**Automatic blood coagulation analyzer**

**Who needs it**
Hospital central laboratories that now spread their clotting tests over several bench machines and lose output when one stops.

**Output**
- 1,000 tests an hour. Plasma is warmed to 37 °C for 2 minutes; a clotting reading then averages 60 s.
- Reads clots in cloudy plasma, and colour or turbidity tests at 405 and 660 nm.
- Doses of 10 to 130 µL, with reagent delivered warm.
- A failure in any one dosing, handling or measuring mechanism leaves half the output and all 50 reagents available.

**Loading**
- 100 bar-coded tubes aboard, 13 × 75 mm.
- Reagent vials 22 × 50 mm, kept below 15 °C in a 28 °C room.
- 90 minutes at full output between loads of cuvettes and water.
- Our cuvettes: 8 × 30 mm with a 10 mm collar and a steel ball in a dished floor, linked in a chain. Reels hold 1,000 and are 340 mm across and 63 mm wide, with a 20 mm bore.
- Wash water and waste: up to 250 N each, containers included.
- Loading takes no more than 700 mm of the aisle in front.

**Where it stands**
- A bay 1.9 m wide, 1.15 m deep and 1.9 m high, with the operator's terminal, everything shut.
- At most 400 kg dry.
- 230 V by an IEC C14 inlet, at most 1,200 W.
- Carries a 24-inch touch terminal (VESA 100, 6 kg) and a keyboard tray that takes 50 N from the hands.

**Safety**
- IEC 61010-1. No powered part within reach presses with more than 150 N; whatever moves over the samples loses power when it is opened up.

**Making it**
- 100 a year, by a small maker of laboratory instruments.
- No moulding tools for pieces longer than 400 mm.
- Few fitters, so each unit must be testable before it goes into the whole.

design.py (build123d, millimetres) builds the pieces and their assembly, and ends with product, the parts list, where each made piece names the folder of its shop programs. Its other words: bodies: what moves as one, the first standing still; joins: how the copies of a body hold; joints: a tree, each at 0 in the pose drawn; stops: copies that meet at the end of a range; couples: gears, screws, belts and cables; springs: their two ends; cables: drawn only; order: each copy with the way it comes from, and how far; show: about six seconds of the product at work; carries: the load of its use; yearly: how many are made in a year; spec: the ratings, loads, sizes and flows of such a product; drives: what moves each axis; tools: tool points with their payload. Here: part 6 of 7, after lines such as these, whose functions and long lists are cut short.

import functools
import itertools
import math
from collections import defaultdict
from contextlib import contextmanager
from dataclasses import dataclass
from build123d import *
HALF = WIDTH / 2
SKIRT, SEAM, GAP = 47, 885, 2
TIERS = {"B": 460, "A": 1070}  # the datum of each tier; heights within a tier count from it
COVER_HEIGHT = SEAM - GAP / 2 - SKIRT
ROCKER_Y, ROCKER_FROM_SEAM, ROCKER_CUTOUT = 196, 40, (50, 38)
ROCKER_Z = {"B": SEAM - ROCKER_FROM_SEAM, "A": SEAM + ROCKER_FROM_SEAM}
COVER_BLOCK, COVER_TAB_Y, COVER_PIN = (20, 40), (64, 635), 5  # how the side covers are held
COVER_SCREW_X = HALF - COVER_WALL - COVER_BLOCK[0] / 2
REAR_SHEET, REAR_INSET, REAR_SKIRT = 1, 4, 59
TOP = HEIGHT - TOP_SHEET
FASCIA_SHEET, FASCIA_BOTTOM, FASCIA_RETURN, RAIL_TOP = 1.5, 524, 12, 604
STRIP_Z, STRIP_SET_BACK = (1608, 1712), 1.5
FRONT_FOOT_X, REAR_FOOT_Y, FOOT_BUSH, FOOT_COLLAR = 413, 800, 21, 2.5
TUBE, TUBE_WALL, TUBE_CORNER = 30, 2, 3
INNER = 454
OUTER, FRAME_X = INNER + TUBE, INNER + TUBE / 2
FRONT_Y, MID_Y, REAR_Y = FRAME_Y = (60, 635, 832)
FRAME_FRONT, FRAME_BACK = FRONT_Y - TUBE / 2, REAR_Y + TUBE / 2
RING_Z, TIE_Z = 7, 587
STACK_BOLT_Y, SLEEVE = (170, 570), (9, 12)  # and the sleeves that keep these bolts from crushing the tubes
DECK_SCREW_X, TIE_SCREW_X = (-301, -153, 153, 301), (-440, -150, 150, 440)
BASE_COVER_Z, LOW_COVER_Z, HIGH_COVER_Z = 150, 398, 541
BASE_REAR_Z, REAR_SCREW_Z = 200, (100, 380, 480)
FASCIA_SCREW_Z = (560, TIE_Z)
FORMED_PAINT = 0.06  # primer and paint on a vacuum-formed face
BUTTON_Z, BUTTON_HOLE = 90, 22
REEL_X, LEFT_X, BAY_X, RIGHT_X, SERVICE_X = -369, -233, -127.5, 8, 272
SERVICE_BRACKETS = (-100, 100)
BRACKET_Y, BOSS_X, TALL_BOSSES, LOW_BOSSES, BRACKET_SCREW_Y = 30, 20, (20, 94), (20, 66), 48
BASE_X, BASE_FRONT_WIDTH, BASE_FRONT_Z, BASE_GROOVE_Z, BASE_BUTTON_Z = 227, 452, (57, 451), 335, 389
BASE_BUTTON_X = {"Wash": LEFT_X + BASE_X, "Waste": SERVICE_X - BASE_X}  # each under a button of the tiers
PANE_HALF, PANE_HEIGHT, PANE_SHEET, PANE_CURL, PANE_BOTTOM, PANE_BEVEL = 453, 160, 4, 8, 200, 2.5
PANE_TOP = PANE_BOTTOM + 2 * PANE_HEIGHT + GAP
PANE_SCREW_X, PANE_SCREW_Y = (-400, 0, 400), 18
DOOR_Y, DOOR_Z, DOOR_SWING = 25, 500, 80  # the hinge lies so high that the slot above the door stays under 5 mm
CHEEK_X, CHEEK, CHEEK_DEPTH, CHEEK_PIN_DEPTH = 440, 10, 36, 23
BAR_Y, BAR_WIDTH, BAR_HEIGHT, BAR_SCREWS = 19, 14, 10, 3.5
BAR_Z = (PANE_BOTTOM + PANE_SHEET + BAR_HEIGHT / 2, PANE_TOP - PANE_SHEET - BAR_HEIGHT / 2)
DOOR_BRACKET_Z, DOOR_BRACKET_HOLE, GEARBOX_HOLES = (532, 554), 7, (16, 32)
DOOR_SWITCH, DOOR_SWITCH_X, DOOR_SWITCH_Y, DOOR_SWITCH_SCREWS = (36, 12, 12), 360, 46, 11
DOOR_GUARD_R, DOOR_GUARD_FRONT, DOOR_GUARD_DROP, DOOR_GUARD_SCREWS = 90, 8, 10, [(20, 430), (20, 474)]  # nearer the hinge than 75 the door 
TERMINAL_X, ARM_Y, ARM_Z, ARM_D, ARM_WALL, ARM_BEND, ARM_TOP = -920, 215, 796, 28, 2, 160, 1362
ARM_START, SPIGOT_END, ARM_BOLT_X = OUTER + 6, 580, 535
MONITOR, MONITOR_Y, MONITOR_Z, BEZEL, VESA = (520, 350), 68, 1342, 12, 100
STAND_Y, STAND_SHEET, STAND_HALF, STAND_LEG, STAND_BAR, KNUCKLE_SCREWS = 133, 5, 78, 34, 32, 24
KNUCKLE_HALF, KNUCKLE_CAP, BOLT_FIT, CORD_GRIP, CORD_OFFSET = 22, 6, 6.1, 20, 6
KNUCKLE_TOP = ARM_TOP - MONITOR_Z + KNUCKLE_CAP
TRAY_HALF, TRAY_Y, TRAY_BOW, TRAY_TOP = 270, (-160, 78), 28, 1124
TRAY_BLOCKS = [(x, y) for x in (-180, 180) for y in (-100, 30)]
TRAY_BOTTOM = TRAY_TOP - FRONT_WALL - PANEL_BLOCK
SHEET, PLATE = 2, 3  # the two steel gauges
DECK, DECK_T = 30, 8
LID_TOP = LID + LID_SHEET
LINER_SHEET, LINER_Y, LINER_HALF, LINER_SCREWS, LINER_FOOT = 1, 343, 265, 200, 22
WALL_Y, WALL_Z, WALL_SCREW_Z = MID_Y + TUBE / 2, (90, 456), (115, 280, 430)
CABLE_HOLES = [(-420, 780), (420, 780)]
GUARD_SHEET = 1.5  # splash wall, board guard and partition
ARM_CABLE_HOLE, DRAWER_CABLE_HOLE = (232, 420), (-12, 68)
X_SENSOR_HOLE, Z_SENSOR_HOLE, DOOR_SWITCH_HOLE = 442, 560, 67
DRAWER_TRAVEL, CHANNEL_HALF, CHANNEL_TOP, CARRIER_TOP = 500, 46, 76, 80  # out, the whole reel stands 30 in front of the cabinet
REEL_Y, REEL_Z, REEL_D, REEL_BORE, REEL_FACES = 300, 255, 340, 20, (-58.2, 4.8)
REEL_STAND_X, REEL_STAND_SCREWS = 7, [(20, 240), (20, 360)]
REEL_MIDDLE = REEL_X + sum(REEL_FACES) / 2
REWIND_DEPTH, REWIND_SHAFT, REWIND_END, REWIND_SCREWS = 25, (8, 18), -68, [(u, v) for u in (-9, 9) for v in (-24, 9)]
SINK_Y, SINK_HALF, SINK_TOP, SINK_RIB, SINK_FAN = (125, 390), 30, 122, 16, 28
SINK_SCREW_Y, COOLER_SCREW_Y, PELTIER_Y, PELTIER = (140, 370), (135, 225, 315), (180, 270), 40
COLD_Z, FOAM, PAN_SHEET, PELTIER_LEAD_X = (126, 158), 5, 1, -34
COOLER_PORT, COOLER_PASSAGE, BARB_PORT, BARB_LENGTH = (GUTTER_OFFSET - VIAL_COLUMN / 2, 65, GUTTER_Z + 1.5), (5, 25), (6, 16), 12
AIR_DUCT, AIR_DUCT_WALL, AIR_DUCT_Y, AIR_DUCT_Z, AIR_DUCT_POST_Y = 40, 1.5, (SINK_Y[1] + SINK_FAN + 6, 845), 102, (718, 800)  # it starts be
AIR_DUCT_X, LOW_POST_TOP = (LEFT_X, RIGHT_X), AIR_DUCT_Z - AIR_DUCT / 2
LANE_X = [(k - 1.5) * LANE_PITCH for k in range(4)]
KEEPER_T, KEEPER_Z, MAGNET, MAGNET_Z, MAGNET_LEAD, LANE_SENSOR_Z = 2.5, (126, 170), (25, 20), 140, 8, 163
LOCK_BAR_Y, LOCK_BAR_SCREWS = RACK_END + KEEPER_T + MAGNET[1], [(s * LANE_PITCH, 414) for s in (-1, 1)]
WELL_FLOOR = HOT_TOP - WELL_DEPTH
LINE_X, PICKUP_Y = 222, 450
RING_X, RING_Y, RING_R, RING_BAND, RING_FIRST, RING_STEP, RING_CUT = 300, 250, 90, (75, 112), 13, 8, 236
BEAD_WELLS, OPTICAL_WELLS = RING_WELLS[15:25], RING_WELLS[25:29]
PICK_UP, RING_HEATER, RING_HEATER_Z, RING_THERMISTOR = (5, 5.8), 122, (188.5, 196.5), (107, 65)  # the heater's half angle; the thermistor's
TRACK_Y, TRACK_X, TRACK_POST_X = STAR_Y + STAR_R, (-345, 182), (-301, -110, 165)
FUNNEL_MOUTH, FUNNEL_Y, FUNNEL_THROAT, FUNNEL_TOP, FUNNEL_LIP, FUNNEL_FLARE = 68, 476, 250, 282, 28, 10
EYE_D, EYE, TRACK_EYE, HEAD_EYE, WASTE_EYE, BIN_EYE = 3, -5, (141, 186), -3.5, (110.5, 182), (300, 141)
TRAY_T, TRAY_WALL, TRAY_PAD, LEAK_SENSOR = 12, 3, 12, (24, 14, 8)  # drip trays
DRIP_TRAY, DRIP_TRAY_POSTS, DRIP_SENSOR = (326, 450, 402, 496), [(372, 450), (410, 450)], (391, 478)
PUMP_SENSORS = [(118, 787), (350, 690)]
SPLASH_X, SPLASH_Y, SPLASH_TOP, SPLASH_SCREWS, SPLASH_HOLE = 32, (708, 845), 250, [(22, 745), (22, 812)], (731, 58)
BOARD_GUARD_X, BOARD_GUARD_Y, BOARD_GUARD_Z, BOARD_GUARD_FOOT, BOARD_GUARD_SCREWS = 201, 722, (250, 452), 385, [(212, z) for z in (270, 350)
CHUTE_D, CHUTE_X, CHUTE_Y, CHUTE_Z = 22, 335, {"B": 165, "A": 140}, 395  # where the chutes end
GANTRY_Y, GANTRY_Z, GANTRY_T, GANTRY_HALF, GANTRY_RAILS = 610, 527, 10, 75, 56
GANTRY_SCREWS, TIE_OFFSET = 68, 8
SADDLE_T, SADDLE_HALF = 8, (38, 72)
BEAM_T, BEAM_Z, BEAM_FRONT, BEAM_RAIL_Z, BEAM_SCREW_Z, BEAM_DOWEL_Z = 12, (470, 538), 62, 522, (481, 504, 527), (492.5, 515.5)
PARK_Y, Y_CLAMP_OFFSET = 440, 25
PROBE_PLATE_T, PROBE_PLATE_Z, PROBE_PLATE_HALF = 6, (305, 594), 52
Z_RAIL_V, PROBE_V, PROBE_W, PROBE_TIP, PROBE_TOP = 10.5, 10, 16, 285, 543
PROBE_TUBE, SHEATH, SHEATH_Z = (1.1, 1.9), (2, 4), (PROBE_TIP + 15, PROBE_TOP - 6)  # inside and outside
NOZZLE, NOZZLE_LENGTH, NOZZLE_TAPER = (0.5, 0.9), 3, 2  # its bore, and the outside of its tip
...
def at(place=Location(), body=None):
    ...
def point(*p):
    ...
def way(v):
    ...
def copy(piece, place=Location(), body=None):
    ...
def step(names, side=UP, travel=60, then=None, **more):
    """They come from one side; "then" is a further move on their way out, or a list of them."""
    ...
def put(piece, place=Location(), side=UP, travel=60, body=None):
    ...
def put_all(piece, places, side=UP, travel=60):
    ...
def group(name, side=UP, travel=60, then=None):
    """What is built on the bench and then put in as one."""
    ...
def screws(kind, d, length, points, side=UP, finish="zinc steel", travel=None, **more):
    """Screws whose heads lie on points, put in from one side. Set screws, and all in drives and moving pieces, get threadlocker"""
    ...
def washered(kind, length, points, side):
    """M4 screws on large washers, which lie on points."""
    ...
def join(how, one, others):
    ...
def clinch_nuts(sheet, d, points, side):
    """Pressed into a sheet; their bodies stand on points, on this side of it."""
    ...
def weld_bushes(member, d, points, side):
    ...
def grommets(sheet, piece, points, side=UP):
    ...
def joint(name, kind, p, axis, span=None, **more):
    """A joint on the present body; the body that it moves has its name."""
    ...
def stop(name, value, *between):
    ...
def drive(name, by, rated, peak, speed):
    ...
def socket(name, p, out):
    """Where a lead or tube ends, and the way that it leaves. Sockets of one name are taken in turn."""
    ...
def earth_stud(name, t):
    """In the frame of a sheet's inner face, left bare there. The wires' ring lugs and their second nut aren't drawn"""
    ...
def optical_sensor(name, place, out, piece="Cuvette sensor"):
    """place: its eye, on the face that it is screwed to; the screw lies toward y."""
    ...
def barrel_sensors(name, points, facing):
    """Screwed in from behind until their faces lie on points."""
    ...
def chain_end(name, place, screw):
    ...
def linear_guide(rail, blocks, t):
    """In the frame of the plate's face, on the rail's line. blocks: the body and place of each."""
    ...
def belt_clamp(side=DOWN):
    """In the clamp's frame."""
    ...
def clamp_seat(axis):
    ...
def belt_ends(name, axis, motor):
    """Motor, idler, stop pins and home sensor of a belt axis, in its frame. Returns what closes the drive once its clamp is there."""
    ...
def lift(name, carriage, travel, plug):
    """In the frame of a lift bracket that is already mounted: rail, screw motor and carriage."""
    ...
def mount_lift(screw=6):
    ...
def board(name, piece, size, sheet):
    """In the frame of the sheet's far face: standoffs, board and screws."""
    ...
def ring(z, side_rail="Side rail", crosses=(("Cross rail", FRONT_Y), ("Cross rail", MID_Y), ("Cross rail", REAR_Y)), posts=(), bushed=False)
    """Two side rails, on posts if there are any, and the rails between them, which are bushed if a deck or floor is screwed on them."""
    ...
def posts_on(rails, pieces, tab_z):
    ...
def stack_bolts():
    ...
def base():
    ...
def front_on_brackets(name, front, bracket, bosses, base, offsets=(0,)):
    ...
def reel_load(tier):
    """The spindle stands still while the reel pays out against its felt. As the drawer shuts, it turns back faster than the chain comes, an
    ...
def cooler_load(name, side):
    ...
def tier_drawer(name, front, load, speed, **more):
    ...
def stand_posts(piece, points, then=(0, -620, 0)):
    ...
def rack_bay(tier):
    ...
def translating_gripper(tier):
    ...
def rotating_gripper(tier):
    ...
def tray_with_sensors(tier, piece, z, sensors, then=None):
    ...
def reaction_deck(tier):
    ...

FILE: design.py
def probe_lift(name, side):
    """In the frame of the probe plate."""
    axis = Z_AXES[side]
    joint(name, "slide", (axis.clamp, side * Z_RAIL_V, 0), RIGHT, axis.travel)
    with at(Pos(0, side * Z_RAIL_V, 0)):
        linear_guide("Z rail", [(name, axis.clamp)], PROBE_PLATE_T)
    close = belt_ends(name, axis, "Motor 42")
    put("Probe guide", seat((PROBE_GUIDE_Z, 0, 0), UP, (side, 0, 0)), travel=30)
    screws("Button", 3, 12, [(PROBE_GUIDE_Z, side * v, -PROBE_PLATE_T) for v in PROBE_GUIDE_SCREWS], DOWN)
    carriage = seat((axis.clamp, side * Z_RAIL_V, MGN9.height), UP, (side, 0, 0))
    with at(body=name):
        with group("probe carriage", UP, 30):
            guide = put("Probe carriage", carriage)
            with at(carriage):
                barrel_sensors(f"{name} crash", [(0, PROBE_SEAT[0] + COLLAR_D / 2 + 0.9, PROBE_SEAT[1])], FRONT)
            with at(clamp_seat(axis)):
                clamp = belt_clamp()
                screws("Cap", 3, 12, [(s * CLAMP_SCREWS, CLAMP_LANE, PROBE_CARRIAGE_T - CARRIAGE_SUNK) for s in (-1, 1)])
            with at(carriage * seat((side * MGN9.length / 2, PROBE_FLAG_SCREW[0], 0), UP, (side, 0, 0))):
                put("Probe flag", side=RIGHT, travel=10)
                screws("Button", 3, 6, [(FLAG_SHEET, 0, PROBE_FLAG_SCREW[1])], RIGHT)
        with at(carriage):
            screws("Cap", 3, 10, level(grid(*MGN9.holes), PROBE_CARRIAGE_T - CARRIAGE_SUNK))
            put("Level board", Pos(0, LEVEL_BOARD_V, PROBE_CARRIAGE_T), travel=20)
            screws("Button", 3, 8, level(LEVEL_SCREWS, PROBE_CARRIAGE_T + BOARD_T))
            for (row, [(u, v)]) in LEVEL_SOCKETS.items():  # side-entry plugs, one at each end of the board
                socket(f"{name} {row}", (side * u, LEVEL_BOARD_V + v, PROBE_CARRIAGE_T + BOARD_T + 1.5), (math.copysign(1, side * u), 0, 0))
        with at(seat((0, side * PROBE_V, PROBE_W), RIGHT)):
            low, high = (axis.clamp + s * PROBE_WINDOW[0] / 2 for s in (-1, 1))
            holder = joint(f"{name} give", "slide", (0, 0, low), UP, (0, PROBE_GIVE))
            with group("probe collar", BACK, 20):
                collar = put("Probe collar", Pos(0, 0, low), body=holder)
                spring = put("Probe spring", Pos(0, 0, high - PROBE_SPRING_FITTED), travel=20)
            SPRINGS.append({"copy": spring, "from": [holder, point(0, 0, high - PROBE_SPRING_FITTED)], "to": [name, point(0, 0, high)]})
            for value in (0, PROBE_GIVE):
                stop(holder, value, collar, guide)
            with at(body=holder):
                with group("probe", UP, 300):
                    needle = put("Probe", Pos(0, 0, PROBE_TIP + NOZZLE_LENGTH))
                    nozzle = put("Probe nozzle", Pos(0, 0, PROBE_TIP), DOWN, 10)
                    join("weld", needle, [nozzle, put("Probe heater", Pos(0, 0, SHEATH_Z[0]), UP, 260)])  # by laser
                screws("Set", 3, 4, [(0, SHEATH[1] / 2 + 4, low + COLLAR_SET)], BACK)
                socket(f"{name} heater", (0, SHEATH[1] / 2, SHEATH_Z[1] - 2), BACK)
                socket(f"{name} probe", (0, 0, PROBE_TOP), UP)
                TOOLS.append({"on": nozzle, "at": point(0, 0, PROBE_TIP), "payload_kg": 0.3})
    close(clamp, 30, 65, 300)


GANTRY_FRAME = seat((0, GANTRY_Y, GANTRY_Z), FRONT)


def arm(name, axis, probes, chain_y):
    """Saddle, beam, probe plate and probe lifts, built on the bench and screwed on the X blocks and the X belt's clamp."""
    face, across = axis.clamp + BEAM_T / 2, f"{name} y"
    beam = seat((face, 0, BEAM_RAIL_Z), RIGHT)
    plate = seat((face + MGN12.height + PROBE_PLATE_T, PARK_Y, 0), RIGHT, UP)
    saddle = GANTRY_FRAME * Pos(axis.clamp, 0, MGN15.height)
    with at(body=f"{name} x"):
        with group("arm", (-0.8, -0.6, 0) if len(probes) < 2 else FRONT, 50, (0, -640, 0)):
            dowelled = put("Arm beam", beam)
            with at(saddle):
                join("press", dowelled, put_all("Dowel", [Pos(0, z - GANTRY_Z, 0) for z in BEAM_DOWEL_Z], DOWN, 20))
                carrier = put("Arm saddle", side=DOWN)
                screws("Cap", 4, 16, [(0, z - GANTRY_Z, COUNTERBORE[4][1]) for z in BEAM_SCREW_Z], DOWN)
                if axis is X_AXES["reagent"]:
                    join("glue", carrier, [put("Arm bumper", seat((-SADDLE_HALF[0], 0, SADDLE_T / 2), LEFT, UP), LEFT, 10)])
            with at(Pos(axis.clamp, 0, 0)):
                put("Chain bracket", side=LEFT, travel=20)
                screws("Button", 4, 12, [(-BEAM_T / 2 - PLATE, y, z) for y, z in CHAIN_BRACKET_SCREWS], LEFT)
                chain_end(f"{name} arm", seat((CHAIN_BRACKET_X, chain_y, CHAIN_Z[1]), DOWN, LEFT), 6)
                chain_end(f"{name} beam", seat((0, Y_CHAIN_END, BEAM_Z[0]), DOWN, FRONT), 10)
            with at(beam):
                joint(across, "slide", (PARK_Y, 0, 0), RIGHT, Y_AXIS.travel)
                linear_guide("Y rail", [(across, PARK_Y)], BEAM_T)
                close = belt_ends(across, Y_AXIS, "Encoder motor 42")
            with at(body=across):
                with group("probe plate", RIGHT):
                    put("Probe plate", plate)
                    with at(Pos(axis.clamp, PARK_Y, 0)):
                        put("Chain angle", side=LEFT, travel=20)
                        screws("Button", 3, 8, [(BEAM_T / 2 + MGN12.height - PLATE, s * CHAIN_END_SCREWS, CHAIN_ANGLE_Z) for s in (-1, 1)], LEFT)
                        chain_end(f"{name} plate", seat((0, 0, Y_CHAIN_Z), UP, FRONT), 6)
                    with at(beam * clamp_seat(Y_AXIS)):
                        clamp = belt_clamp()
                        screws("Cap", 3, 10, [(s * CLAMP_SCREWS, CLAMP_LANE, PROBE_PLATE_T - COUNTERBORE[3][1]) for s in (-1, 1)])
                with at(plate):
                    screws("Cap", 3, 6, level(PLATE_BLOCK, -COUNTERBORE[3][1]))
                    for probe, side in probes.items():
                        probe_lift(f"{name} {probe}", side)
            with at(beam):
                close(clamp, 45, 65, 600)
        with at(saddle):
            screws("Cap", 3, 12, level(SADDLE_BLOCKS, SADDLE_T))
            screws("Cap", 3, 16, [(s * CLAMP_SCREWS, axis.lane, SADDLE_T) for s in (-1, 1)], travel=21, then=(0, 200, 0))


def gantry(tier):
    with at(GANTRY_FRAME):
        # The sample arm makes way over the reel with its probe plate at the front, where its Y chain hangs clear of it.
        for kind, axis in X_AXES.items():
            joint(f"{tier} {kind} x", "slide", (axis.clamp, GANTRY_RAILS, 0), RIGHT, axis.travel, **({"after": {f"{tier} sample x": axis.travel[0]}} if kind == "reagent" else {}))
        with group("gantry", UP, 700):
            put("Gantry plate")
            blocks = {}
            for s in (-1, 1):
                with at(Pos(0, s * GANTRY_RAILS, 0)):
                    blocks[s] = linear_guide("X rail", [(f"{tier} {kind} x", axis.clamp) for kind, axis in X_AXES.items()], GANTRY_T)
            for kind, axis in X_AXES.items():  # each belt is clamped before its arm is on, with the blocks pushed out of the key's way
                close = belt_ends(f"{tier} {kind} x", axis, "Encoder motor 57")
                with at(clamp_seat(axis), f"{tier} {kind} x"):
                    clamp = belt_clamp(UP)
                close(clamp, 90, 115, 800, aside={name: way((-3 * MGN15.length, 0, 0)) for name in blocks[axis.side]})
        screws("Button", 4, 16, level(GANTRY_BOLTS, 0))


def supply(name, piece, sheet):
    """In the frame of the face that it lies on."""
    put(piece)
    screws("Button", 4, 6, level(grid(*SUPPLY_HOLES), -sheet), DOWN)
    for terminals, v in (("mains", 42), ("mains", 22), ("earth", 2), ("output", -30), ("output", -44)):
        socket(f"{name} {terminals}", (-100, v, 16), UP)


def back_wall(tier):
    with group("back wall", BACK, 20, (1000, 0, 0)):
        grommets(wall := put("Back wall"), "Wall grommet", [(ARM_CABLE_HOLE[0], WALL_Y + SHEET, ARM_CABLE_HOLE[1])], BACK)
        for d, points in WALL_NUTS.items():
            clinch_nuts(wall, d, points, FRONT)
        clinch_nuts(wall, 4, [(x, WALL_Y + SHEET, z) for x, z in CHAIN_TROUGH_SCREWS], BACK)
        with at(seat((WALL_EARTH[0], WALL_Y + SHEET, WALL_EARTH[1]), BACK)):
            earth_stud(f"{tier} wall", SHEET)
        for piece, size, (x, z) in WALL_BOARDS:
            with at(seat((x, WALL_Y, z), BACK, LEFT)):
                board(tier, piece, size, wall)
        for piece, x in zip(("Motion supply", "Cooling supply"), SUPPLY_X):
            with at(seat((x, WALL_Y + SHEET, SUPPLY_Z), BACK)):
                supply(f"{tier} {piece}", piece, SHEET)
        put("Board guard", side=BACK)
        screws("Button", 4, 8, [(x, WALL_Y + SHEET + GUARD_SHEET, z) for x, z in BOARD_GUARD_SCREWS], BACK)
        frames = [seat((x, WALL_Y + SHEET, PUMP_RISE), UP, BACK) for x in PUMP_X]
        for k, frame in enumerate(frames, 1):
            with at(frame):
                put("Lift bracket", side=RIGHT)
                mount_lift(8)
                with at(body=lift(f"{tier} pump {k}", "Lift carriage", DOSE_TRAVEL, RIGHT)):
                    put("Piston", Pos(LIFT_TOOL, 0, LIFT_LEDGE))
                    screws("Cap", 3, 10, [(LIFT_TOOL, 0, LEDGE_UNDER)], DOWN)
        with at(frames[1]):
            put("Pump shelf")
            screws("Button", 4, 8, [(PLATE, y, z) for y, z in SHELF_SCREWS], RIGHT)
            for y in PUMP_Y:
                with at(Pos(LIFT_TOOL, y, SHELF_Z + PLATE)):
                    put("Piston bush", travel=20)
                    put("Piston seal", Pos(0, 0, (PISTON_BUSH[2] + SEAL_SEAT[1]) / 2), travel=20)
                    put("Pump head", travel=30)
                    screws("Cap", 3, 10, [(0, s * PUMP_HEAD_SCREWS, -PLATE) for s in (-1, 1)], DOWN)
                    put("Valve seal", Pos(0, 0, PUMP_HEAD - VALVE_SEAT[1] / 2), travel=10)
                    put("Valve", Pos(0, 0, PUMP_HEAD), travel=16)
                    socket(f"{tier} valve", (13, 0, PUMP_HEAD + 18), RIGHT)
                    socket(f"{tier} valve inlet", (0, -7, PUMP_HEAD + 45), UP)
                    socket(f"{tier} valve outlet", (0, 7, PUMP_HEAD + 45), UP)
    for s in (-1, 1):
        screws("Button", 4, 8, [(s * FRAME_X, WALL_Y + SHEET, z) for z in WALL_SCREW_Z], BACK, then=(s * 60, 0, 0))
    with group("chain trough", FRONT):
        clinch_nuts(put("Chain trough"), 3, level(CHAIN_TROUGH_NUTS, CHAIN_Z[0] - SHEET), DOWN)
        for kind, (x, y) in X_CHAIN_ENDS.items():
            chain_end(f"{tier} {kind} trough", seat((x, y, CHAIN_Z[0]), UP, LEFT), 8)
    screws("Button", 4, 8, [(x, WALL_Y - SHEET, z) for x, z in CHAIN_TROUGH_SCREWS], FRONT)

def rear_bay(tier):
    grommets(put("Splash wall"), "Guard grommet", [(SPLASH_X, *SPLASH_HOLE)], RIGHT)
    screws("Button", 4, 8, level(SPLASH_SCREWS, DECK + GUARD_SHEET))
    stand_posts("Low post", AIR_DUCT_POSTS, None)
    put_all("Air duct", [Pos(x, 0, AIR_DUCT_Z) for x in AIR_DUCT_X], BACK, 490)
    screws("Button", 4, 10, level(AIR_DUCT_POSTS, LOW_POST_TOP + AIR_DUCT_WALL), travel=55)
    tray_with_sensors(tier, "Pump tray", DECK, PUMP_SENSORS, (0, 220, 0))
    with at(Pos(0, 0, DECK + TRAY_T)):
        for duty, (x, y) in LIQUID_PUMPS.items():
            twin = duty == "condensate"
            put("Condensate pump" if twin else "Liquid pump", Pos(x, y))
            socket(f"{tier} {duty} pump", (x, y + 45, 34), UP)
            for k, port in [(-1, "inlet"), *[(0, "inlet")] * twin, (1, "outlet")]:
                socket(f"{tier} {duty} pump {port}", (x + k * PUMP_PORT, y, PUMP_PORT_Z), UP)
        screws("Cap", 4, 25, level(PUMP_FEET, 3))


def door(tier):
    parts = []  # the gearmotor's case and shaft: its worm keeps the door up without power, and its clutch gives way to a hand
    name = joint(f"{tier} door", "hinge", (INNER, DOOR_Y, DOOR_Z), LEFT, (0, DOOR_SWING), holds_by=parts)
    with at(body=name), group("door", FRONT):
        put_all("Door bar", [Pos(0, BAR_Y, z) for z in BAR_Z])
        with at(seat((DOOR_SWITCH_X, BAR_Y + BAR_WIDTH / 2, BAR_Z[0]), BACK)):
            put("Door magnet", travel=20)
            screws("Button", 3, 20, [(s * DOOR_SWITCH_SCREWS, 0, DOOR_SWITCH[2]) for s in (-1, 1)])
        cheeks = []
        for s in (-1, 1):
            cheeks.append(put("Door cheek", seat((s * (CHEEK_X + CHEEK / 2) - CHEEK / 2, 0, 0), RIGHT), (s, 0, 0)))
            screws("Button", 3, 16, [(s * (CHEEK_X + CHEEK), BAR_Y + k * BAR_SCREWS, z) for k in (-1, 1) for z in BAR_Z], (s, 0, 0))
            put("Right door guard" if s > 0 else "Left door guard", seat((s * (CHEEK_X + CHEEK + SHEET / 2) - SHEET / 2, 0, 0), RIGHT), (s, 0, 0))
            screws("Countersunk", 3, 8, [(s * (CHEEK_X + CHEEK + SHEET), y, z) for y, z in DOOR_GUARD_SCREWS], (s, 0, 0))
        for place, top in ((Pos(0, 0, PANE_TOP - PANE_HEIGHT), 1), (Pos(0, 0, PANE_BOTTOM + PANE_HEIGHT) * Rot(0, 180, 0), -1)):
            with at(place):
                join("glue", put("Pane", side=FRONT), cheeks)  # by structural tape
                screws("Countersunk", 3, 10, [(x, PANE_SCREW_Y, PANE_HEIGHT) for x in PANE_SCREW_X])
    for s in (-1, 1):
        with group("door bracket", (s, 0, 0)):
            bracket = put("Door motor bracket" if s > 0 else "Door pivot bracket")
            if s > 0:
                motor = seat((INNER + PLATE, DOOR_Y, DOOR_Z), LEFT, FRONT)
                parts += step([copy("Door gearmotor", motor), copy("Door gearmotor shaft", motor * Rot(0, 0, 180), name)], RIGHT, 30)
                with at(motor):
                    socket(f"{name} motor", (0, -101, -17), FRONT)
                screws("Countersunk", 3, 8, [(INNER, y, z) for y, z in grid(*GEARBOX_HOLES, DOOR_Y, DOOR_Z)], LEFT)
            else:
                join("press", bracket, [put("Door bush", seat((-INNER, DOOR_Y, DOOR_Z), LEFT), RIGHT, 10)])
        washered("Button", 10, [(s * FRAME_X, FRAME_FRONT - PLATE, z) for z in DOOR_BRACKET_Z], FRONT)
    with at(body=name):
        put("Door pin", seat((-CHEEK_X, DOOR_Y, DOOR_Z), LEFT), LEFT, 30)
        for s, length, tip in ((-1, 6, 4), (1, 20, -9)):  # one bears on the pin, the other goes through the motor's shaft
            screws("Set", 4, length, [(s * (CHEEK_X + CHEEK / 2), DOOR_Y + tip + length, DOOR_Z)], BACK, then=(0, 15, 200))
    drive(name, parts, 6, 7, 20)


def tier_frame(tier):
    posts = posts_on(ring(RING_Z, bushed=True), ["Front post", "Middle post", "Rear post"], [LOW_COVER_Z, HIGH_COVER_Z] if tier == "B" else [HIGH_COVER_Z])
    rails = ring(TIE_Z, crosses=[("Cross rail", REAR_Y)], posts=posts)
    for place, ends in ((Pos(0, MID_Y, GANTRY_Z - GANTRY_SCREWS + TIE_OFFSET) * Rot(0, 180, 0), [side[1] for side in posts]), (Pos(0, MID_Y, TIE_Z), rails)):
        with at(place):
            join("weld", tie := put("Gantry tie", side=FRONT), ends)
            weld_bushes(tie, 4, [(x, -HALF_TUBE, TIE_OFFSET) for x in TIE_SCREW_X], FRONT)
    for s, rail, (front, middle, rear) in zip((-1, 1), rails, posts):
        weld_bushes(rail, 4, [(s * INNER, y, TIE_Z) for y in SIDE_RAIL_SCREW_Y], (-s, 0, 0))
        weld_bushes(front, 4, [(s * INNER, FRONT_Y, FASCIA_SCREW_Z[0])], (-s, 0, 0))
        for post, y, heights, side in ((front, FRAME_FRONT, DOOR_BRACKET_Z, FRONT), (middle, WALL_Y, WALL_SCREW_Z, BACK), (rear, FRAME_BACK, REAR_SCREW_Z, BACK)):
            weld_bushes(post, 4, [(s * FRAME_X, y, z) for z in heights], side)
    if tier == "B":
        z = ARM_Z - TIERS[tier]
        bearer = put("Arm bearer", Pos(-FRAME_X, 0, z), LEFT)
        join("weld", bearer, [*posts[0][:2], put("Arm spigot", seat((-INNER, ARM_Y, z), LEFT, UP), LEFT)])


def analyzer(tier):
    tier_frame(tier)
    grommets(deck := put("Deck plate", Pos(0, 0, DECK), FRONT, 830), "Deck grommet", level(CABLE_HOLES, DECK))
    join("press", deck, put_all("Dowel", [Pos(*p, DECK - DECK_T) for p in DECK_DOWELS], UP, 20))
    screws("Button", 5, 16, level(DECK_SCREWS, DECK))
    with at(Pos(*EARTH_STUD, DECK)):
        earth_stud(f"{tier} deck", DECK_T)
    if tier == "B":
        optical_sensor("bin", seat((*BIN_EYE, DECK - DECK_T), DOWN), LEFT, "Bin sensor")
    for s in (-1, 1):
        with at(seat((0, LINER_Y, 0), UP, (s, 0, 0))):
            liner = put("Liner", side=(0, -s, 0), travel=640)
            screws("Button", 4, 8, [(LINER_FOOT_X, k * LINER_SCREWS, DECK + LINER_SHEET) for k in (-1, 1)])
            screws("Button", 4, 6, [(INNER - LINER_SHEET, k * LINER_SCREWS, TIE_Z) for k in (-1, 1)], LEFT)
        if (tier, s) == ("B", -1):
            grommets(liner, "Liner cord grip", [(LINER_SHEET - INNER, ARM_Y, ARM_Z - TIERS[tier])], RIGHT)
    gantry(tier)
    loads = {"reel drawer": ("Reel front", lambda: reel_load(tier), 100), "left cooler": ("Left cooler front", lambda: cooler_load(f"{tier} left cooler", "Left"), 80), "right cooler": ("Right cooler front", lambda: cooler_load(f"{tier} right cooler", "Right"), 80)}
    for kind, x in DRAWERS.items():
        with at(Pos(x, 0, 0)):
            tier_drawer(f"{tier} {kind}", *loads[kind], **({"after": {f"{tier} door": DOOR_SWING}} if kind == "reel drawer" else {}))
    rack_bay(tier)
    with at(Pos(SERVICE_X, 0, 0)):
        front_on_brackets(f"{tier} door", "Service front", "Front bracket", TALL_BOSSES, DECK, SERVICE_BRACKETS)
    translating_gripper(tier)
    rotating_gripper(tier)
    reaction_deck(tier)
    for kind, probes in PROBES.items():
        arm(f"{tier} {kind}", X_AXES[kind], probes, CHAIN_Y[kind])
    back_wall(tier)
    rear_bay(tier)
    door(tier)
    with group("fascia", FRONT, 100):
        band = put("Middle rail" if tier == "B" else "Header")
        if tier == "A":
            join("glue", band, [put("Header strip", Pos(0, STRIP_SET_BACK, sum(STRIP_Z) / 2 - TIERS[tier]), FRONT)])  # by structural tape
    for s in (-1, 1):
        screws("Button", 4, 6, [(s * (INNER - FASCIA_SHEET), FRONT_Y, z) for z in FASCIA_SCREW_Z], (-s, 0, 0))


# ---------------------------------------------------------------- Covers and terminal


def covers():
    top = TIERS["A"] + TIE_Z + HALF_TUBE
    with group("top"):
        lid = put("Top cover", Pos(0, 0, TOP))
        for y in STACK_BOLT_Y:
            with group("top bearer", DOWN):
                bearer = put("Top bearer", Pos(0, y, top))
                join("weld", bearer, put_all("Weld nut M8", [Pos(s * FRAME_X, y, top + SHEET) for s in (-1, 1)], FRONT, 25))
            join("weld", lid, [bearer])  # spot welds
    for s in (-1, 1):
        screws("Cap", 8, 40, [(s * FRAME_X, y, top - TUBE) for y in STACK_BOLT_Y], DOWN, then=(s * 60, 0, 0))
    heights = {"Lower": (SKIRT, (BASE_COVER_Z, TIERS["B"] + LOW_COVER_Z)), "Upper": (SEAM + GAP / 2, (TIERS["B"] + HIGH_COVER_Z, TIERS["A"] + HIGH_COVER_Z))}
    for tier, (which, (low, screw_z)) in zip(TIERS, heights.items()):
        for s, hand in ((1, "right"), (-1, "left")):
            x = s * COVER_SCREW_X
            with group("side cover", FRONT, COVER_PIN + 0.5, (s * 120, 0, 0)):  # pushed back onto its pins
                cover = put(f"{which} {hand} cover", Pos(s * HALF, 0, low + COVER_HEIGHT / 2) * Rot(0, 90 - 90 * s, 0))
                join("glue", cover, put_all("Cover block", [Pos(x, y, z) for y in COVER_TAB_Y for z in screw_z], (-s, 0, 0)))
                screws("Set", 5, 20, [(x, COVER_TAB_Y[0] + COVER_PIN, z) for z in screw_z], BACK)
                if s > 0:
                    with at(seat((HALF, ROCKER_Y, ROCKER_Z[tier]), RIGHT)):
                        join("snap", cover, step([copy("Rocker switch"), copy("Rocker")], UP, 40)[:1])
                        for v in (-8, 8):
                            socket(f"{tier} rocker", (ROCKER_CUTOUT[0] / 2 - 0.2, v, -18), RIGHT)
            screws("Cap", 5, 16, [(x, COVER_TAB_Y[1] + PLATE, z) for z in screw_z], BACK)
    for which, (_, tier, screw_z) in REAR_COVERS.items():
        with group("rear cover", BACK, 220):
            put(f"{which} rear cover")
            with at(seat((0, FRAME_BACK, TIERS[tier] + FAN_Z), FRONT)):
                put("Cabinet fan")
                socket(f"{tier} cabinet fan", (0, 0, 25), UP)
                screws("Button", 4, 30, level(grid(FAN_HOLES, FAN_HOLES), -REAR_SHEET), DOWN)
                put_all("Nut M4", [Pos(*p, 25) for p in grid(FAN_HOLES, FAN_HOLES)], UP, 15)
            with at(seat((COVER_EARTH[0], FRAME_BACK, TIERS[tier] + COVER_EARTH[1]), FRONT)):
                earth_stud(f"{tier} cover", REAR_SHEET)
            if which == "Lower":
                with at(seat((INLET_AT[0], FRAME_BACK, INLET_AT[1]), BACK)):
                    put("Mains inlet", side=DOWN, travel=20)
                    screws("Button", 4, 6, [(x, y, REAR_SHEET) for x, y, _ in INLET_EARS])
                    for u, name in ((-18, "mains"), (-9, "mains"), (0, "mains"), (16, "earth")):
                        socket(f"inlet {name}", (u, 0, -40), DOWN)
                with at(seat((BASE_SUPPLY_AT[0], FRAME_BACK, BASE_SUPPLY_AT[1]), FRONT)):
                    supply("base supply", "Base supply", REAR_SHEET)
        screws("Button", 4, 8, [(s * FRAME_X, REAR_FACE, z) for s in (-1, 1) for z in screw_z], BACK)


def terminal():
    put("Monitor arm", Pos(0, ARM_Y, 0), LEFT, 120)
    screws("Cap", 6, 35, [(-ARM_BOLT_X, ARM_Y - ARM_D / 2, ARM_Z)], FRONT)
    put("Lock nut M6", seat((-ARM_BOLT_X, ARM_Y + ARM_D / 2, ARM_Z), BACK), BACK, 15)
    with at(Pos(TERMINAL_X, 0, 0)):
        grommets(put("Monitor knuckle", Pos(0, ARM_Y, MONITOR_Z)), "Knuckle cord grip", [(0, ARM_Y, MONITOR_Z + KNUCKLE_TOP)])
        screws("Cap", 6, 50, [(0, ARM_Y + KNUCKLE_HALF, MONITOR_Z)], BACK)
        put("Monitor stand", side=FRONT)
        screws("Button", 5, 16, [(x, STAND_Y, z) for x, z in grid(KNUCKLE_SCREWS, KNUCKLE_SCREWS, 0, MONITOR_Z)], FRONT)
        with group("tray"):
            tray = put("Keyboard tray", Pos(0, 0, TRAY_TOP))
            join("glue", tray, put_all("Panel block", [Pos(*p, TRAY_BOTTOM) for p in TRAY_BLOCKS], DOWN))
        screws("Button", 4, 16, level(TRAY_BLOCKS, TRAY_BOTTOM - STAND_SHEET), DOWN)
        step([copy(piece, Pos(0, MONITOR_Y, MONITOR_Z)) for piece in ("Monitor", "Screen")], FRONT)
        for s in (-1, 1):
            socket("terminal", (s * CORD_OFFSET, STAND_Y - 5, MONITOR_Z + 78), BACK)
        screws("Cap", 4, 12, [(x, STAND_Y + STAND_SHEET, z) for x, z in grid(VESA, VESA, 0, MONITOR_Z)], BACK)
        for piece, x, y in (("Keyboard", -66, -34), ("Mouse", 180, -62)):
            join("rests", put(piece, Pos(x, y, TRAY_TOP + FORMED_PAINT), travel=30), [tray])


def floor_brackets():
    """They are bolted to the floor first, and the cabinet is pushed back until its rear feet stand in them."""
    for s, foot in ((-1, "Foot-2"), (1, "Foot-4")):
        join("rests", foot, [put("Floor bracket", Pos(s * FRAME_X, REAR_FOOT_Y, 0), BACK, 110)])


# ================================================================ Cables and tubes
# A kind is diameter, finish and number of cores. Plugs, ties, the clip on each hose's end and the tees where hoses share a pump aren't drawn

MAINS, FEED, MOTOR, SIGNAL, TWIN, FINE = (7, "black rubber", 3), (5, "black rubber", 4), (4, "black rubber", 8), (3, "grey rubber", 4), (2, "red rubber", 2), (1.2, "orange rubber", 2)
EARTH, NETWORK, PROBE_LEAD, DOOR_LEAD, COIL_LEAD = (3, "green and yellow rubber", 1), (5, "blue rubber", 8), (2, "red rubber", 5), (3.5, "grey rubber", 5), (1.2, "orange rubber", 4)
THIN, PRESSURE_HOSE = (2, "grey rubber", 3), (4, "blue polyurethane tube for 10 bar", 0)
CAPILLARY, HOSE, CHUTE, STRIP = (2, "clear PTFE tube", 0), (4, "clear silicone hose", 0), (CHUTE_D, "clear PVC hose, bore 19", 0), (8, "clear cuvette chain", 0)
DRAG_CHAIN = (CHAIN_END[1] - 6, "black plastic drag chain", 0)
BEND, LANE = 3.5, 4.2  # in diameters; from one cable of a bundle to the next
DUCT_Y, DUCT_Z, TRUNK_X, TRUNK_Y, TRUNK_Z = 730, 350, 290, 570, 56
LOOP_Z = (CHAIN_Z[0] + CHAIN_MIDDLE, CHAIN_Z[1] - CHAIN_MIDDLE)
TURNS, TAKEN = defaultdict(itertools.count), {}


def take(name):
    TAKEN[name] = SOCKETS[name].pop(0) if len(SOCKETS[name]) > 1 else SOCKETS[name][0]
    return TAKEN[name]


def again(name):
    """One more lead to the plug that was taken last."""
    SOCKETS[name].insert(0, TAKEN[name])
    return name


def bundled(name, n, *corners):
    """The corners, moved to the next free lane of a bundle of n x n cables."""
    i, k = divmod(next(TURNS[name]), n)
    shift = [LANE * (a - (n - 1) / 2) for a in (i, k, (i + k) % n)]
    return [c if isinstance(c, str) else tuple(a if a is None else a + b for a, b in zip(c, shift)) for c in corners]


def stations(body, line, radius):
    """Both ends of each straight of a line of (corner, own radius)."""
    kept = line[:1]
    for (p, own), (q, _) in zip(line[1:], line[2:]):
        a, b = p - kept[-1][0], q - p
        if a.length > (radius if len(kept) > 1 else 0.1) and b.length > 0.1 and 1 < a.get_angle(b) < 150:
            kept.append((p, own))
    kept.append(line[-1])
    legs = [q - p for (p, _), (q, _) in zip(kept, kept[1:])]
    trims = [0, *(min((own or radius) * math.tan(math.radians(a.get_angle(b) / 2)), a.length / (1 + (k > 0)), b.length / (1 + (k < len(legs) - 2))) for k, ((_, own), a, b) in enumerate(zip(kept[1:], legs, legs[1:]))), 0]
    for (p, _), leg, lead_in, lead_out in zip(kept, legs, trims, trims[1:]):
        along = leg.normalized()
        for s in (lead_in, leg.length - lead_out)[: 1 + (leg.length - lead_in - lead_out > 1)]:
            yield [body, [round(v, 1) for v in p + along * s], [round(v, 3) for v in along]]


def lead(kind, start, corners, end, order="", stub=None):
    """A cable from socket to socket. In a corner, None keeps what the corner before has, and a fourth number is its radius.
    A body's name starts a free loop to that body. From the last corner it runs to its end along the axes of "order"."""
    d, finish, cores = kind
    (body, first, out), (_, last, back) = take(start), take(end)
    here, goal = first + out * (stub or BEND * d), last + back * (stub or BEND * d)
    runs = [(body, [(first, 0), (here, 0)])]
    for corner in corners:
        if isinstance(corner, str):
            runs.append((corner, []))
        else:
            here = Vector(*[old if a is None else a + base for a, old, base in zip(corner, here, point(*ORIGIN))])
            runs[-1][1].append((here, sum(corner[3:])))
    for axis in order[:-1]:
        here = Vector(*[new if name == axis else old for name, old, new in zip("xyz", here, goal)])
        if min((here - runs[-1][1][-1][0]).length, (here - goal).length) > BEND * d:
            runs[-1][1].append((here, 0))
    runs[-1][1].extend([(goal, 0), (last, 0)])
    CABLES.append({"d": d, "finish": finish, **({"cores": cores} if cores else {}), "through": [s for body, line in runs for s in stations(body, line, BEND * d)]})


def duct():
    """From a board's socket into the next free lane of the harness behind the back wall."""
    row, column = divmod(next(TURNS["duct"]) % 72, 12)
    return [(None, DUCT_Y + LANE * column, None), (None, None, DUCT_Z + LANE * row)]


def wire_drawer(tier, kind, x):
    name = f"{tier} {kind}"
    lead(MOTOR, f"{tier} motor", [*duct(), (x + CHANNEL_HALF + 36, None, None), (None, 716, 140)], f"{name} motor", "zy")
    lead(SIGNAL, f"{tier} sensor", duct(), f"{name} sensor", "xzy")
    (hole_x, hole_y), low, high = DRAWER_CABLE_HOLE, CHANNEL_FLOOR + 7, CARRIER_TOP - 10
    middle = 600 - DRAWER_TRAVEL / 2
    way_in = lambda: bundled(name, 3, (x - 32, None, None), (None, None, low), (x + 13, None, None), (None, middle - 30, None), (x + hole_x, None, None), (None, middle, None), name, (None, 600, high), (None, 100, None))
    loop = lambda: duct()[:1] + way_in()
    up = lambda: [*loop(), (None, hole_y, None), (None, None, SINK_FAN_Z)]
    lead(SIGNAL, f"{tier} input", [*loop(), (x, 60, BUTTON_Z - 18.5)], f"{name} button")
    if "cooler" in kind:
        beside = (x + PELTIER_LEAD_X, SINK_Y[0] - 15, None)
        lead(TWIN, f"{tier} cooling", [*up(), beside, (None, SINK_Y[1] + SINK_FAN / 2, None)], f"{name} fan")
        lead(TWIN, again(f"{tier} cooling"), up(), f"{name} thermistor", "xyz")
        for y in PELTIER_Y:
            lead(TWIN, f"{tier} cooling", [*up(), beside, (None, y, None), (None, None, COLD_Z[0] - 1.5)], f"{name} Peltier")
        (y, z), shift = SPLASH_HOLE, math.copysign(2.5, x)
        lead(HOSE, f"{tier} condensate pump inlet", [(None, y + shift, None), (None, None, z), (x - 14, None, None), (None, y - 35, low + 2), (x + 13, y - 90, low), *way_in()[3:], (None, hole_y, None), (None, None, SINK_FAN_Z), (x + COOLER_PORT[0], COOLER_PORT[1] - BARB_LENGTH - 14, None)], f"{name} drain")
    else:
        lead(TWIN, f"{tier} output", [*up(), (x + REEL_STAND_X + PLATE + REWIND_DEPTH / 2, None, None), (None, REEL_Y, None)], f"{tier} reel spindle motor")


def wire_arm(tier, kind, probes):
    name, axis, (middle, y) = f"{tier} {kind}", X_AXES[kind], X_CHAIN_ENDS[kind]
    c, hole, half = axis.clamp, ARM_CABLE_HOLE[0] - 9 * axis.side, CHAIN_END[0] / 2
    lead(MOTOR, f"{tier} motor", duct(), f"{name} x motor", "xzy")
    lead(SIGNAL, f"{tier} sensor", [*duct(), (-axis.side * X_SENSOR_HOLE, None, None), (None, None, GANTRY_Z + axis.sensor[1])], f"{name} x sensor", "yx", stub=10)
    lead(DRAG_CHAIN, f"{name} trough chain", [f"{name} x"], f"{name} arm chain", stub=4)
    lead(DRAG_CHAIN, f"{name} beam chain", [f"{name} y"], f"{name} plate chain", stub=4)
    to_beam = [(hole, None, None), (None, None, ARM_CABLE_HOLE[1]), (None, y, None), (hole - 50, None, LOOP_Z[0]), (middle - half, None, None), f"{name} x", (c + CHAIN_BRACKET_X - half, y, LOOP_Z[1]), (c, None, None), (None, 555, None)]
    to_plate = [*to_beam, (None, 500, BEAM_Z[0] - CHAIN_MIDDLE), (None, Y_CHAIN_END - half, None), f"{name} y", (c, PARK_Y - half, Y_CHAIN_Z + CHAIN_MIDDLE), (None, PARK_Y + 28, None)]
    lead(MOTOR, f"{tier} motor", duct() + bundled(name, 4, *to_beam)[:-1] + [(None, Y_AXIS.motor, None)], f"{name} y motor", "xz")
    lead(SIGNAL, f"{tier} sensor", duct() + bundled(name, 4, *to_beam) + [(c + 13, None, 470)], f"{name} y sensor", "zy")
    for probe, side in probes.items():
        z, edge = f"{name} {probe}", PARK_Y - side * (PROBE_PLATE_HALF + 8)
        lead(MOTOR, f"{tier} motor", duct() + bundled(name, 4, *to_plate) + [(c - 18, None, 430), (None, None, 470), (None, PARK_Y - side * Z_AXES[1].y, 505)], f"{z} motor")
        lead(SIGNAL, f"{tier} sensor", duct() + bundled(name, 4, *to_plate) + [(c - 13, None, 430), (None, PARK_Y - side * 3, 480), (None, None, Z_SENSOR_HOLE)], f"{z} sensor")
        to_carriage = lambda out, y, body=z: [(None, None, 364), (c + 10, edge - side * out, None), (None, None, 344), body, (c + 50, y, 455), (None, None, 470)]
        lead(SIGNAL, f"{tier} input", duct() + bundled(name, 4, *to_plate) + to_carriage(0, PARK_Y - side * (Z_RAIL_V + LEVEL_BOARD_V + 6)), f"{z} level")
        lead(THIN, f"{z} crash sensor", [(None, edge, None), (c + 52, None, None), (None, None, 478)], f"{z} level", "yz")
        lead(PROBE_LEAD, f"{z} heater output", [f"{z} give", (c + 57, PARK_Y - side * (PROBE_V + 12), SHEATH_Z[1] - 2), (None, PARK_Y - side * PROBE_V, None)], f"{z} heater")
        lead(CAPILLARY, f"{tier} valve outlet", [(None, None, ARM_CABLE_HOLE[1] + 22), (ARM_CABLE_HOLE[0] + 40, None, None)] + bundled(name, 4, (hole, None, ARM_CABLE_HOLE[1]), *to_plate[2:]) + to_carriage(4, edge, f"{z} give") + [(None, None, PROBE_TOP + 12)], f"{z} probe")

def wire_deck(tier):
    """What lies under the deck cover; one trunk runs forward to it under the back wall."""
    trunk = lambda *more: duct() + bundled(tier, 5, (TRUNK_X, None, None), (None, None, TRUNK_Z), *(more or [(None, TRUNK_Y, None)]))
    left, right = lambda: trunk((None, 405, None)) + [(263, 375, None)], lambda: trunk((None, 405, None)) + [(329, 370, None)]
    slide, lift, turn = f"{tier} gripper slide", f"{tier} turn lift", f"{tier} gripper turn"
    to_grommet = lambda y: trunk((None, *PARTITION_HOLE)) + [(SLIDE_PLATE_X + 40, PARTITION_HOLE[0] + y, PARTITION_HOLE[1])]
    lead(MOTOR, f"{tier} motor", to_grommet(-2), f"{slide} motor", "xyz")
    lead(SIGNAL, f"{tier} sensor", trunk(), f"{slide} sensor", "xzy")
    lead(MOTOR, f"{tier} motor", trunk(), f"{tier} cuvette feed motor", "xzy")
    lead(SIGNAL, f"{tier} sensor", trunk(), f"{tier} cuvette feed sensor", "zxy")
    loop = lambda: trunk() + bundled(slide, 2, (190, None, None), (None, PICKUP_Y + SLIDE_AXIS.travel[0] / 2, 40), slide, (None, PICKUP_Y + 10, 100), (None, PICKUP_Y + 52, None))
    lead(MOTOR, f"{tier} motor", loop(), f"{tier} slide lift motor", "xzy")
    lead(SIGNAL, f"{tier} sensor", loop(), f"{tier} slide lift sensor", "xzy")
    post = LINE_X - SLIDE_REACH
    to_head = lambda x, z: [*loop(), (x, None, None), (None, None, 115), f"{tier} slide lift", (None, PICKUP_Y + 28, 150), (None, PICKUP_Y + 18, None), (None, None, z)]
    lead(TWIN, f"{tier} output", to_head(post - 1.5, PLUNGER_Z), f"{tier} slide solenoid")
    lead(THIN, f"{tier} cuvette input", to_head(post + 1.5, HEAD_Z + HEAD_T + SENSOR[2] / 2), f"{tier} slide cuvette sensor", "xy")
    lead(MOTOR, f"{tier} motor", left(), f"{lift} motor", "yzx")
    lead(SIGNAL, f"{tier} sensor", right(), f"{lift} sensor", "yzx")
    lead(MOTOR, f"{tier} motor", [*left(), (None, 260, None), lift, (255, 200, 90.5)], f"{turn} motor")
    lead(SIGNAL, f"{tier} sensor", [*right(), (None, 310, None), lift, (345, RING_Y + COLUMN_W - TURN_SENSOR[0], 100), (None, None, LIFT_LEDGE + SENSOR[2] / 2)], f"{turn} sensor")
    up_column = lambda y: [*right(), (None, RING_Y + y, None), (RING_X + 15, None, None), turn, (RING_X, None, HOUSING_Z - 10), (None, None, HEAD_Z + 16)]
    lead(TWIN, f"{tier} output", [*up_column(-1.2), (RING_X + 60, RING_Y + 20, None), (None, None, PLUNGER_Z)], f"{tier} turn solenoid")
    lead(THIN, again(f"{tier} cuvette input"), [*up_column(1.2), (RING_X + 60, RING_Y + 24, HEAD_Z + 16)], f"{tier} turn cuvette sensor")
    lead(THIN, f"{tier} cuvette input", [*trunk(), (TRACK_EYE[0], None, None)], f"{tier} track cuvette sensor", "yz")
    lead(THIN, again(f"{tier} cuvette input"), [*trunk(), (DRIP_TRAY[1] - 22, None, 66), (None, RING_Y - 5, None), (None, None, 150)], f"{tier} waste cuvette sensor", "xz")
    lead(SIGNAL, f"{tier} output", [*to_grommet(2.5), (SLIDE_PLATE_X - 28, None, None)], f"{tier} heater", "zxy")
    for _ in range(2):
        lead(SIGNAL, f"{tier} output", trunk((None, 380, None)), f"{tier} heater", "xyz")
    lead(TWIN, f"{tier} output", [*trunk(), (DRIP_TRAY[1] - 16, None, 60), (None, RING_Y, None), (None, None, sum(RING_HEATER_Z) / 2)], f"{tier} heater")
    lead(TWIN, again(f"{tier} output"), [*right(), (None, None, 140)], f"{tier} ring thermistor", "xyz")
    lead(FEED, f"{tier} bus", trunk((None, 425, None)) + [(None, None, 68)], f"{tier} detector feed", "yxz")
    for k in range(3 * len(BEAD_WELLS)):  # a channel's two drive coils and its pick-up share a plug
        lead(COIL_LEAD if k % 3 == 2 else FINE, again(f"{tier} coil") if k % 3 else f"{tier} coil", [(None, None, 153 + 0.45 * k)], f"{tier} bead coil", "xyz")
    for k in range(2 * len(OPTICAL_WELLS)):
        lead(FINE if k % 2 else COIL_LEAD, again(f"{tier} optic") if k % 2 else f"{tier} optic", [(None, None, 154 + 1.5 * k), (None, 385, None)], f"{tier} diode", "xyz", stub=3.6)
    lead(SIGNAL, f"{tier} input", [*left(), (None, 70, None)], f"{tier} door button", "zxy")
    lead(SIGNAL, f"{tier} door input", [*trunk(), (INNER - 12, None, 52), (None, DOOR_SWITCH_HOLE + 2, None), (DOOR_SWITCH_X, None, None), (None, None, LID_TOP + DOOR_SWITCH[2] / 2)], f"{tier} door switch")
    lead(SIGNAL, f"{tier} input", [*duct(), (BAY_X, None, None), (None, None, TRUNK_Z), (None, 480, None)], f"{tier} scanner", "zxy")
    to_bay = lambda z: duct() + bundled(f"{tier} bay", 3, (BAY_X - 8, None, None), (None, None, TRUNK_Z + 14), (None, 462, None), (None, None, z)) + [(None, LOCK_BAR_Y + 16, z)]
    for k in range(len(LANE_X)):  # two sensors to a plug
        lead(TWIN, f"{tier} output", to_bay(MAGNET_Z + MAGNET_LEAD), f"{tier} lane magnet", "xy", stub=12)
        lead(SIGNAL, again(f"{tier} input") if k % 2 else f"{tier} input", to_bay(LANE_SENSOR_Z + 2), f"{tier} lane sensor", "xy")
    lead(SIGNAL, f"{tier} input", [*trunk(), (DRIP_SENSOR[0], None, None), (None, None, 112)], f"{tier} leak sensor", "yz")
    lead(SIGNAL, again(f"{tier} input"), duct(), f"{tier} leak sensor", "xyz")
    lead(SIGNAL, again(f"{tier} input"), [*duct(), (TRUNK_X + 16, None, None), (None, None, 100)], f"{tier} leak sensor", "yxz")
    for k, kind in enumerate(X_AXES):
        lead(HOSE, f"{tier} {kind} drain pump inlet", [(None, None, 146 - 6 * k), (TRUNK_X + 22 + 6 * k, None, None), (None, None, 75 + 6 * k), (None, TRUNK_Y - 30, None)], f"{tier} wash block", "xzy")
    for duty, y in (("sample drain", 782), ("condensate", 787)):
        lead(HOSE, f"{tier} {duty} pump outlet", [(None, y, None), (LIQUID_PUMPS["reagent drain"][0] + PUMP_PORT, None, None)], f"{tier} reagent drain pump outlet")


def wire_tier(tier):
    for kind, x in DRAWERS.items():
        wire_drawer(tier, kind, x)
    for k in range(1, len(PUMP_X) + 1):
        lead(MOTOR, f"{tier} motor", duct(), f"{tier} pump {k} motor", "xzy")
        lead(SIGNAL, f"{tier} sensor", duct(), f"{tier} pump {k} sensor", "xzy")
    for kind, probes in PROBES.items():
        wire_arm(tier, kind, probes)
    wire_deck(tier)
    for k in range(1, len(PUMP_X) + 1):
        lead(SIGNAL, f"{tier} output", duct(), f"{tier} valve", "xzy")
        lead(PRESSURE_HOSE, f"{tier} wash pump outlet", [(None, None, 440 + 5 * k)], f"{tier} valve inlet", "yxz")
    for duty in LIQUID_PUMPS:
        lead(SIGNAL, f"{tier} output", duct(), f"{tier} {duty} pump", "xyz")
    lead(SIGNAL, f"{tier} output", duct(), f"{tier} cabinet fan", "xzy")
    gap = OUTER + 8  # between frame and side cover
    lead(DOOR_LEAD, f"{tier} door output", [*duct(), (gap, None, None), (None, 600, None), (OUTER - 4, 570, None), (None, 115, None), (gap, 88, None), (None, DOOR_Y, None)], f"{tier} door motor")
    lead(FEED, f"{tier} Motion supply output", [(None, 700, None)], f"{tier} 24 V in", "zxy")
    lead(FEED, f"{tier} Cooling supply output", [(None, 712, None)], f"{tier} 12 V in", "xzy")
    lead(EARTH, f"{tier} deck earth", [(None, None, 135), (None, 722, None)], f"{tier} wall earth", "zxy")
    for piece in ("Motion supply", "Cooling supply"):
        lead(EARTH, f"{tier} wall earth", [(None, 694, None)], f"{tier} {piece} earth", "xzy")
    for k in range(len(MOTION_BOARDS)):
        lead(FEED, f"{tier} bus", [(None, 700 + 7 * k, None), (None, None, 330)], f"{tier} feed", "xzy")
    leaves, z = 40, WELL_FLOOR + 10  # the angle at which the chain leaves a full reel
    with at(body=f"{tier} reel drawer"):
        socket(f"{tier} reel rim", (REEL_MIDDLE, *polar(REEL_D / 2 - 4, leaves, REEL_Y, REEL_Z)), (0, *polar(1, leaves - 90)))
    socket(f"{tier} track", (TRACK_X[1] - 62, TRACK_Y, z), LEFT)
    lead(STRIP, f"{tier} reel rim", ["frame", (None, TRACK_Y - 21, FUNNEL_TOP + 3), (None, TRACK_Y, FUNNEL_THROAT + 10), (None, None, z, 42)], f"{tier} track")


def wire_cabinet():
    (left, hole_y), (right, _) = CABLE_HOLES
    gap, base = COVER_SCREW_X - 1, lambda: [(None, None, 150 + LANE * next(TURNS["base"]))]
    for k, (tier, datum) in enumerate(TIERS.items()):
        z = ROCKER_Z[tier] - 45 * (tier == "B")
        lead(MAINS, "inlet mains", [(left - 8 + 16 * k, hole_y, 170), (None, None, z - 8), (gap, None, None), (None, 400, None), (None, 300, ROCKER_Z[tier] - 8)], f"{tier} rocker")
        rise = [(left, None, None), (None, None, datum + SUPPLY_Z - 42)] if tier == "A" else [(left - 15, None, None)]
        lead(MAINS, f"{tier} rocker", [(None, 300, None), (None, 400, z + 8), (None, hole_y + 10, None), *rise], f"{tier} Motion supply mains", "zy")
        lead(FEED, f"{tier} Motion supply mains", [(None, 705, None), (SUPPLY_X[1] - 100, None, datum + SUPPLY_Z - 42)], f"{tier} Cooling supply mains")
        # The upper chute goes down between liner and side cover, and crosses the lower deck.
        end = Vector(CHUTE_X, CHUTE_Y[tier], CHUTE_Z)
        down = [(FRAME_X, RING_Y, datum + 51), (FRAME_X, RING_Y, TIERS["B"] + 500), (FRAME_X, end.Y, TIERS["B"] + 200)] if tier == "A" else [(RING_X + RING_R, RING_Y, datum + 100)]
        socket(f"{tier} bin", end, (Vector(*down[-1]) - end).normalized())
        lead(CHUTE, f"{tier} spout", down, f"{tier} bin", stub=24)
        below = ("floor", 200) if tier == "B" else ("B deck", TIERS["B"] + 70)
        lead(EARTH, f"{below[0]} earth", [(None, None, below[1]), (None, hole_y + 13, None), (left + 12, None, None), (None, None, datum + 56), (EARTH_STUD[0], None, None), (None, EARTH_STUD[1], None)], f"{tier} deck earth")
        lead(EARTH, f"{tier} deck earth", [], f"{tier} cover earth", "zxy")
    lead(EARTH, "inlet earth", [(None, EARTH_STUD[1], None)], "floor earth", "xz")
    lead(MAINS, "inlet mains", [(None, 780, None), (None, None, BASE_SUPPLY_AT[1] + 42)], "base supply mains", "xy")
    lead(EARTH, "floor earth", [], "base supply earth", "zxy")
    for tier, x, y, z in (("B", 10, -8, 200), ("A", -9, -11, 190)):
        lead(FEED, f"{tier} bus", [(None, hole_y + y, None), (left + x, None, None), (None, None, z)], "base feed", "xyz")
    lead(SIGNAL, "base sensor", [(None, None, 215), (0, None, None), (None, None, 410), (None, BIN_EYE[1] + EYE, None)], "bin sensor", "zx")
    lead(NETWORK, "A network", [(None, hole_y - 14, None), (left + 8, None, None)], "B network", "zxy")
    for s, kind, start, down in ((-1, FEED, "base supply output", [(None, hole_y - 12, None), (left, None, None)]), (1, NETWORK, "A network", [(None, hole_y - 2, None), (left - 12, None, None)])):
        x, z = 13 - INNER, ARM_Z + CORD_OFFSET * s
        lead(kind, start, [*down, (None, None, TIERS["B"] + 68 + 4 * s), (x, 720, None), (None, ARM_Y + 3 * s, None), (None, None, ARM_Z - 58), (x + 8, None, ARM_Z - 32), (None, ARM_Y, z), (TERMINAL_X + CORD_OFFSET * s, None, None, ARM_BEND - CORD_OFFSET * s), (None, None, MONITOR_Z + 78)], "terminal")
    for duty, x in (("wash", -BASE_X), ("waste", BASE_X)):
        inward = -math.copysign(1, x)  # both loops hang between the drawers, away from the inlet, the supply and the board
        name, side, neck = f"{duty} drawer", x + inward * (TROUGH_HALF + 13), TANK_Y[duty] + TANK_NECK[0]
        lead(MOTOR, "base motor", [*base(), (min(x + 224, INNER - 20), None, None), (None, 250, None)], f"{name} motor")
        lead(SIGNAL, "base sensor", base(), f"{name} sensor", "xyz")
        loop = lambda: bundled(name, 3, (side + inward * 28, None, None), (None, 720, 104), (None, 380, None), (side, None, None), (None, 420, None), name, (None, 725, 208), (None, 700, None))
        over = [(None, neck, None), (None, None, BOX_Z[0] + TANK_NECK[1] + 16)]
        lead(SIGNAL, "base sensor", [*base(), *loop(), (side - inward * 16, 640, None), (None, 44, None), (None, None, GROMMET_Z + 0.5), (x + BASE_BUTTON_X[duty.title()], None, None)], f"{name} button")
        for k, (tier, datum) in enumerate(TIERS.items()):
            start = f"{tier} wash pump inlet" if duty == "wash" else f"{tier} reagent drain pump outlet"
            riser = right + inward * 8
            lead(HOSE, start, [(None, None, datum + (165 if duty == "wash" else 155)), (riser, hole_y + 8 - 16 * k, None), (None, None, 230 + 8 * k), *loop(), *over, (x - 3 + 6 * k, None, None)], f"{name} tank")
            plug = f"{tier} input" if duty == "wash" else again(f"{tier} input")
            lead(SIGNAL, plug, [(None, hole_y + 16 - 32 * k, None), (None, None, datum + 340), (right + inward * 3, None, None), (None, None, 250 + 8 * k), *loop(), *over], f"{name} float", "xz")


base()
for tier, datum in TIERS.items():
    with at(Pos(0, 0, datum)):
        with group(f"tier {tier}", UP, 100):
            analyzer(tier)
        stack_bolts()
covers()
terminal()
floor_brackets()
for tier, datum in TIERS.items():
    with at(Pos(0, 0, datum)):
        wire_tier(tier)
wire_cabinet()
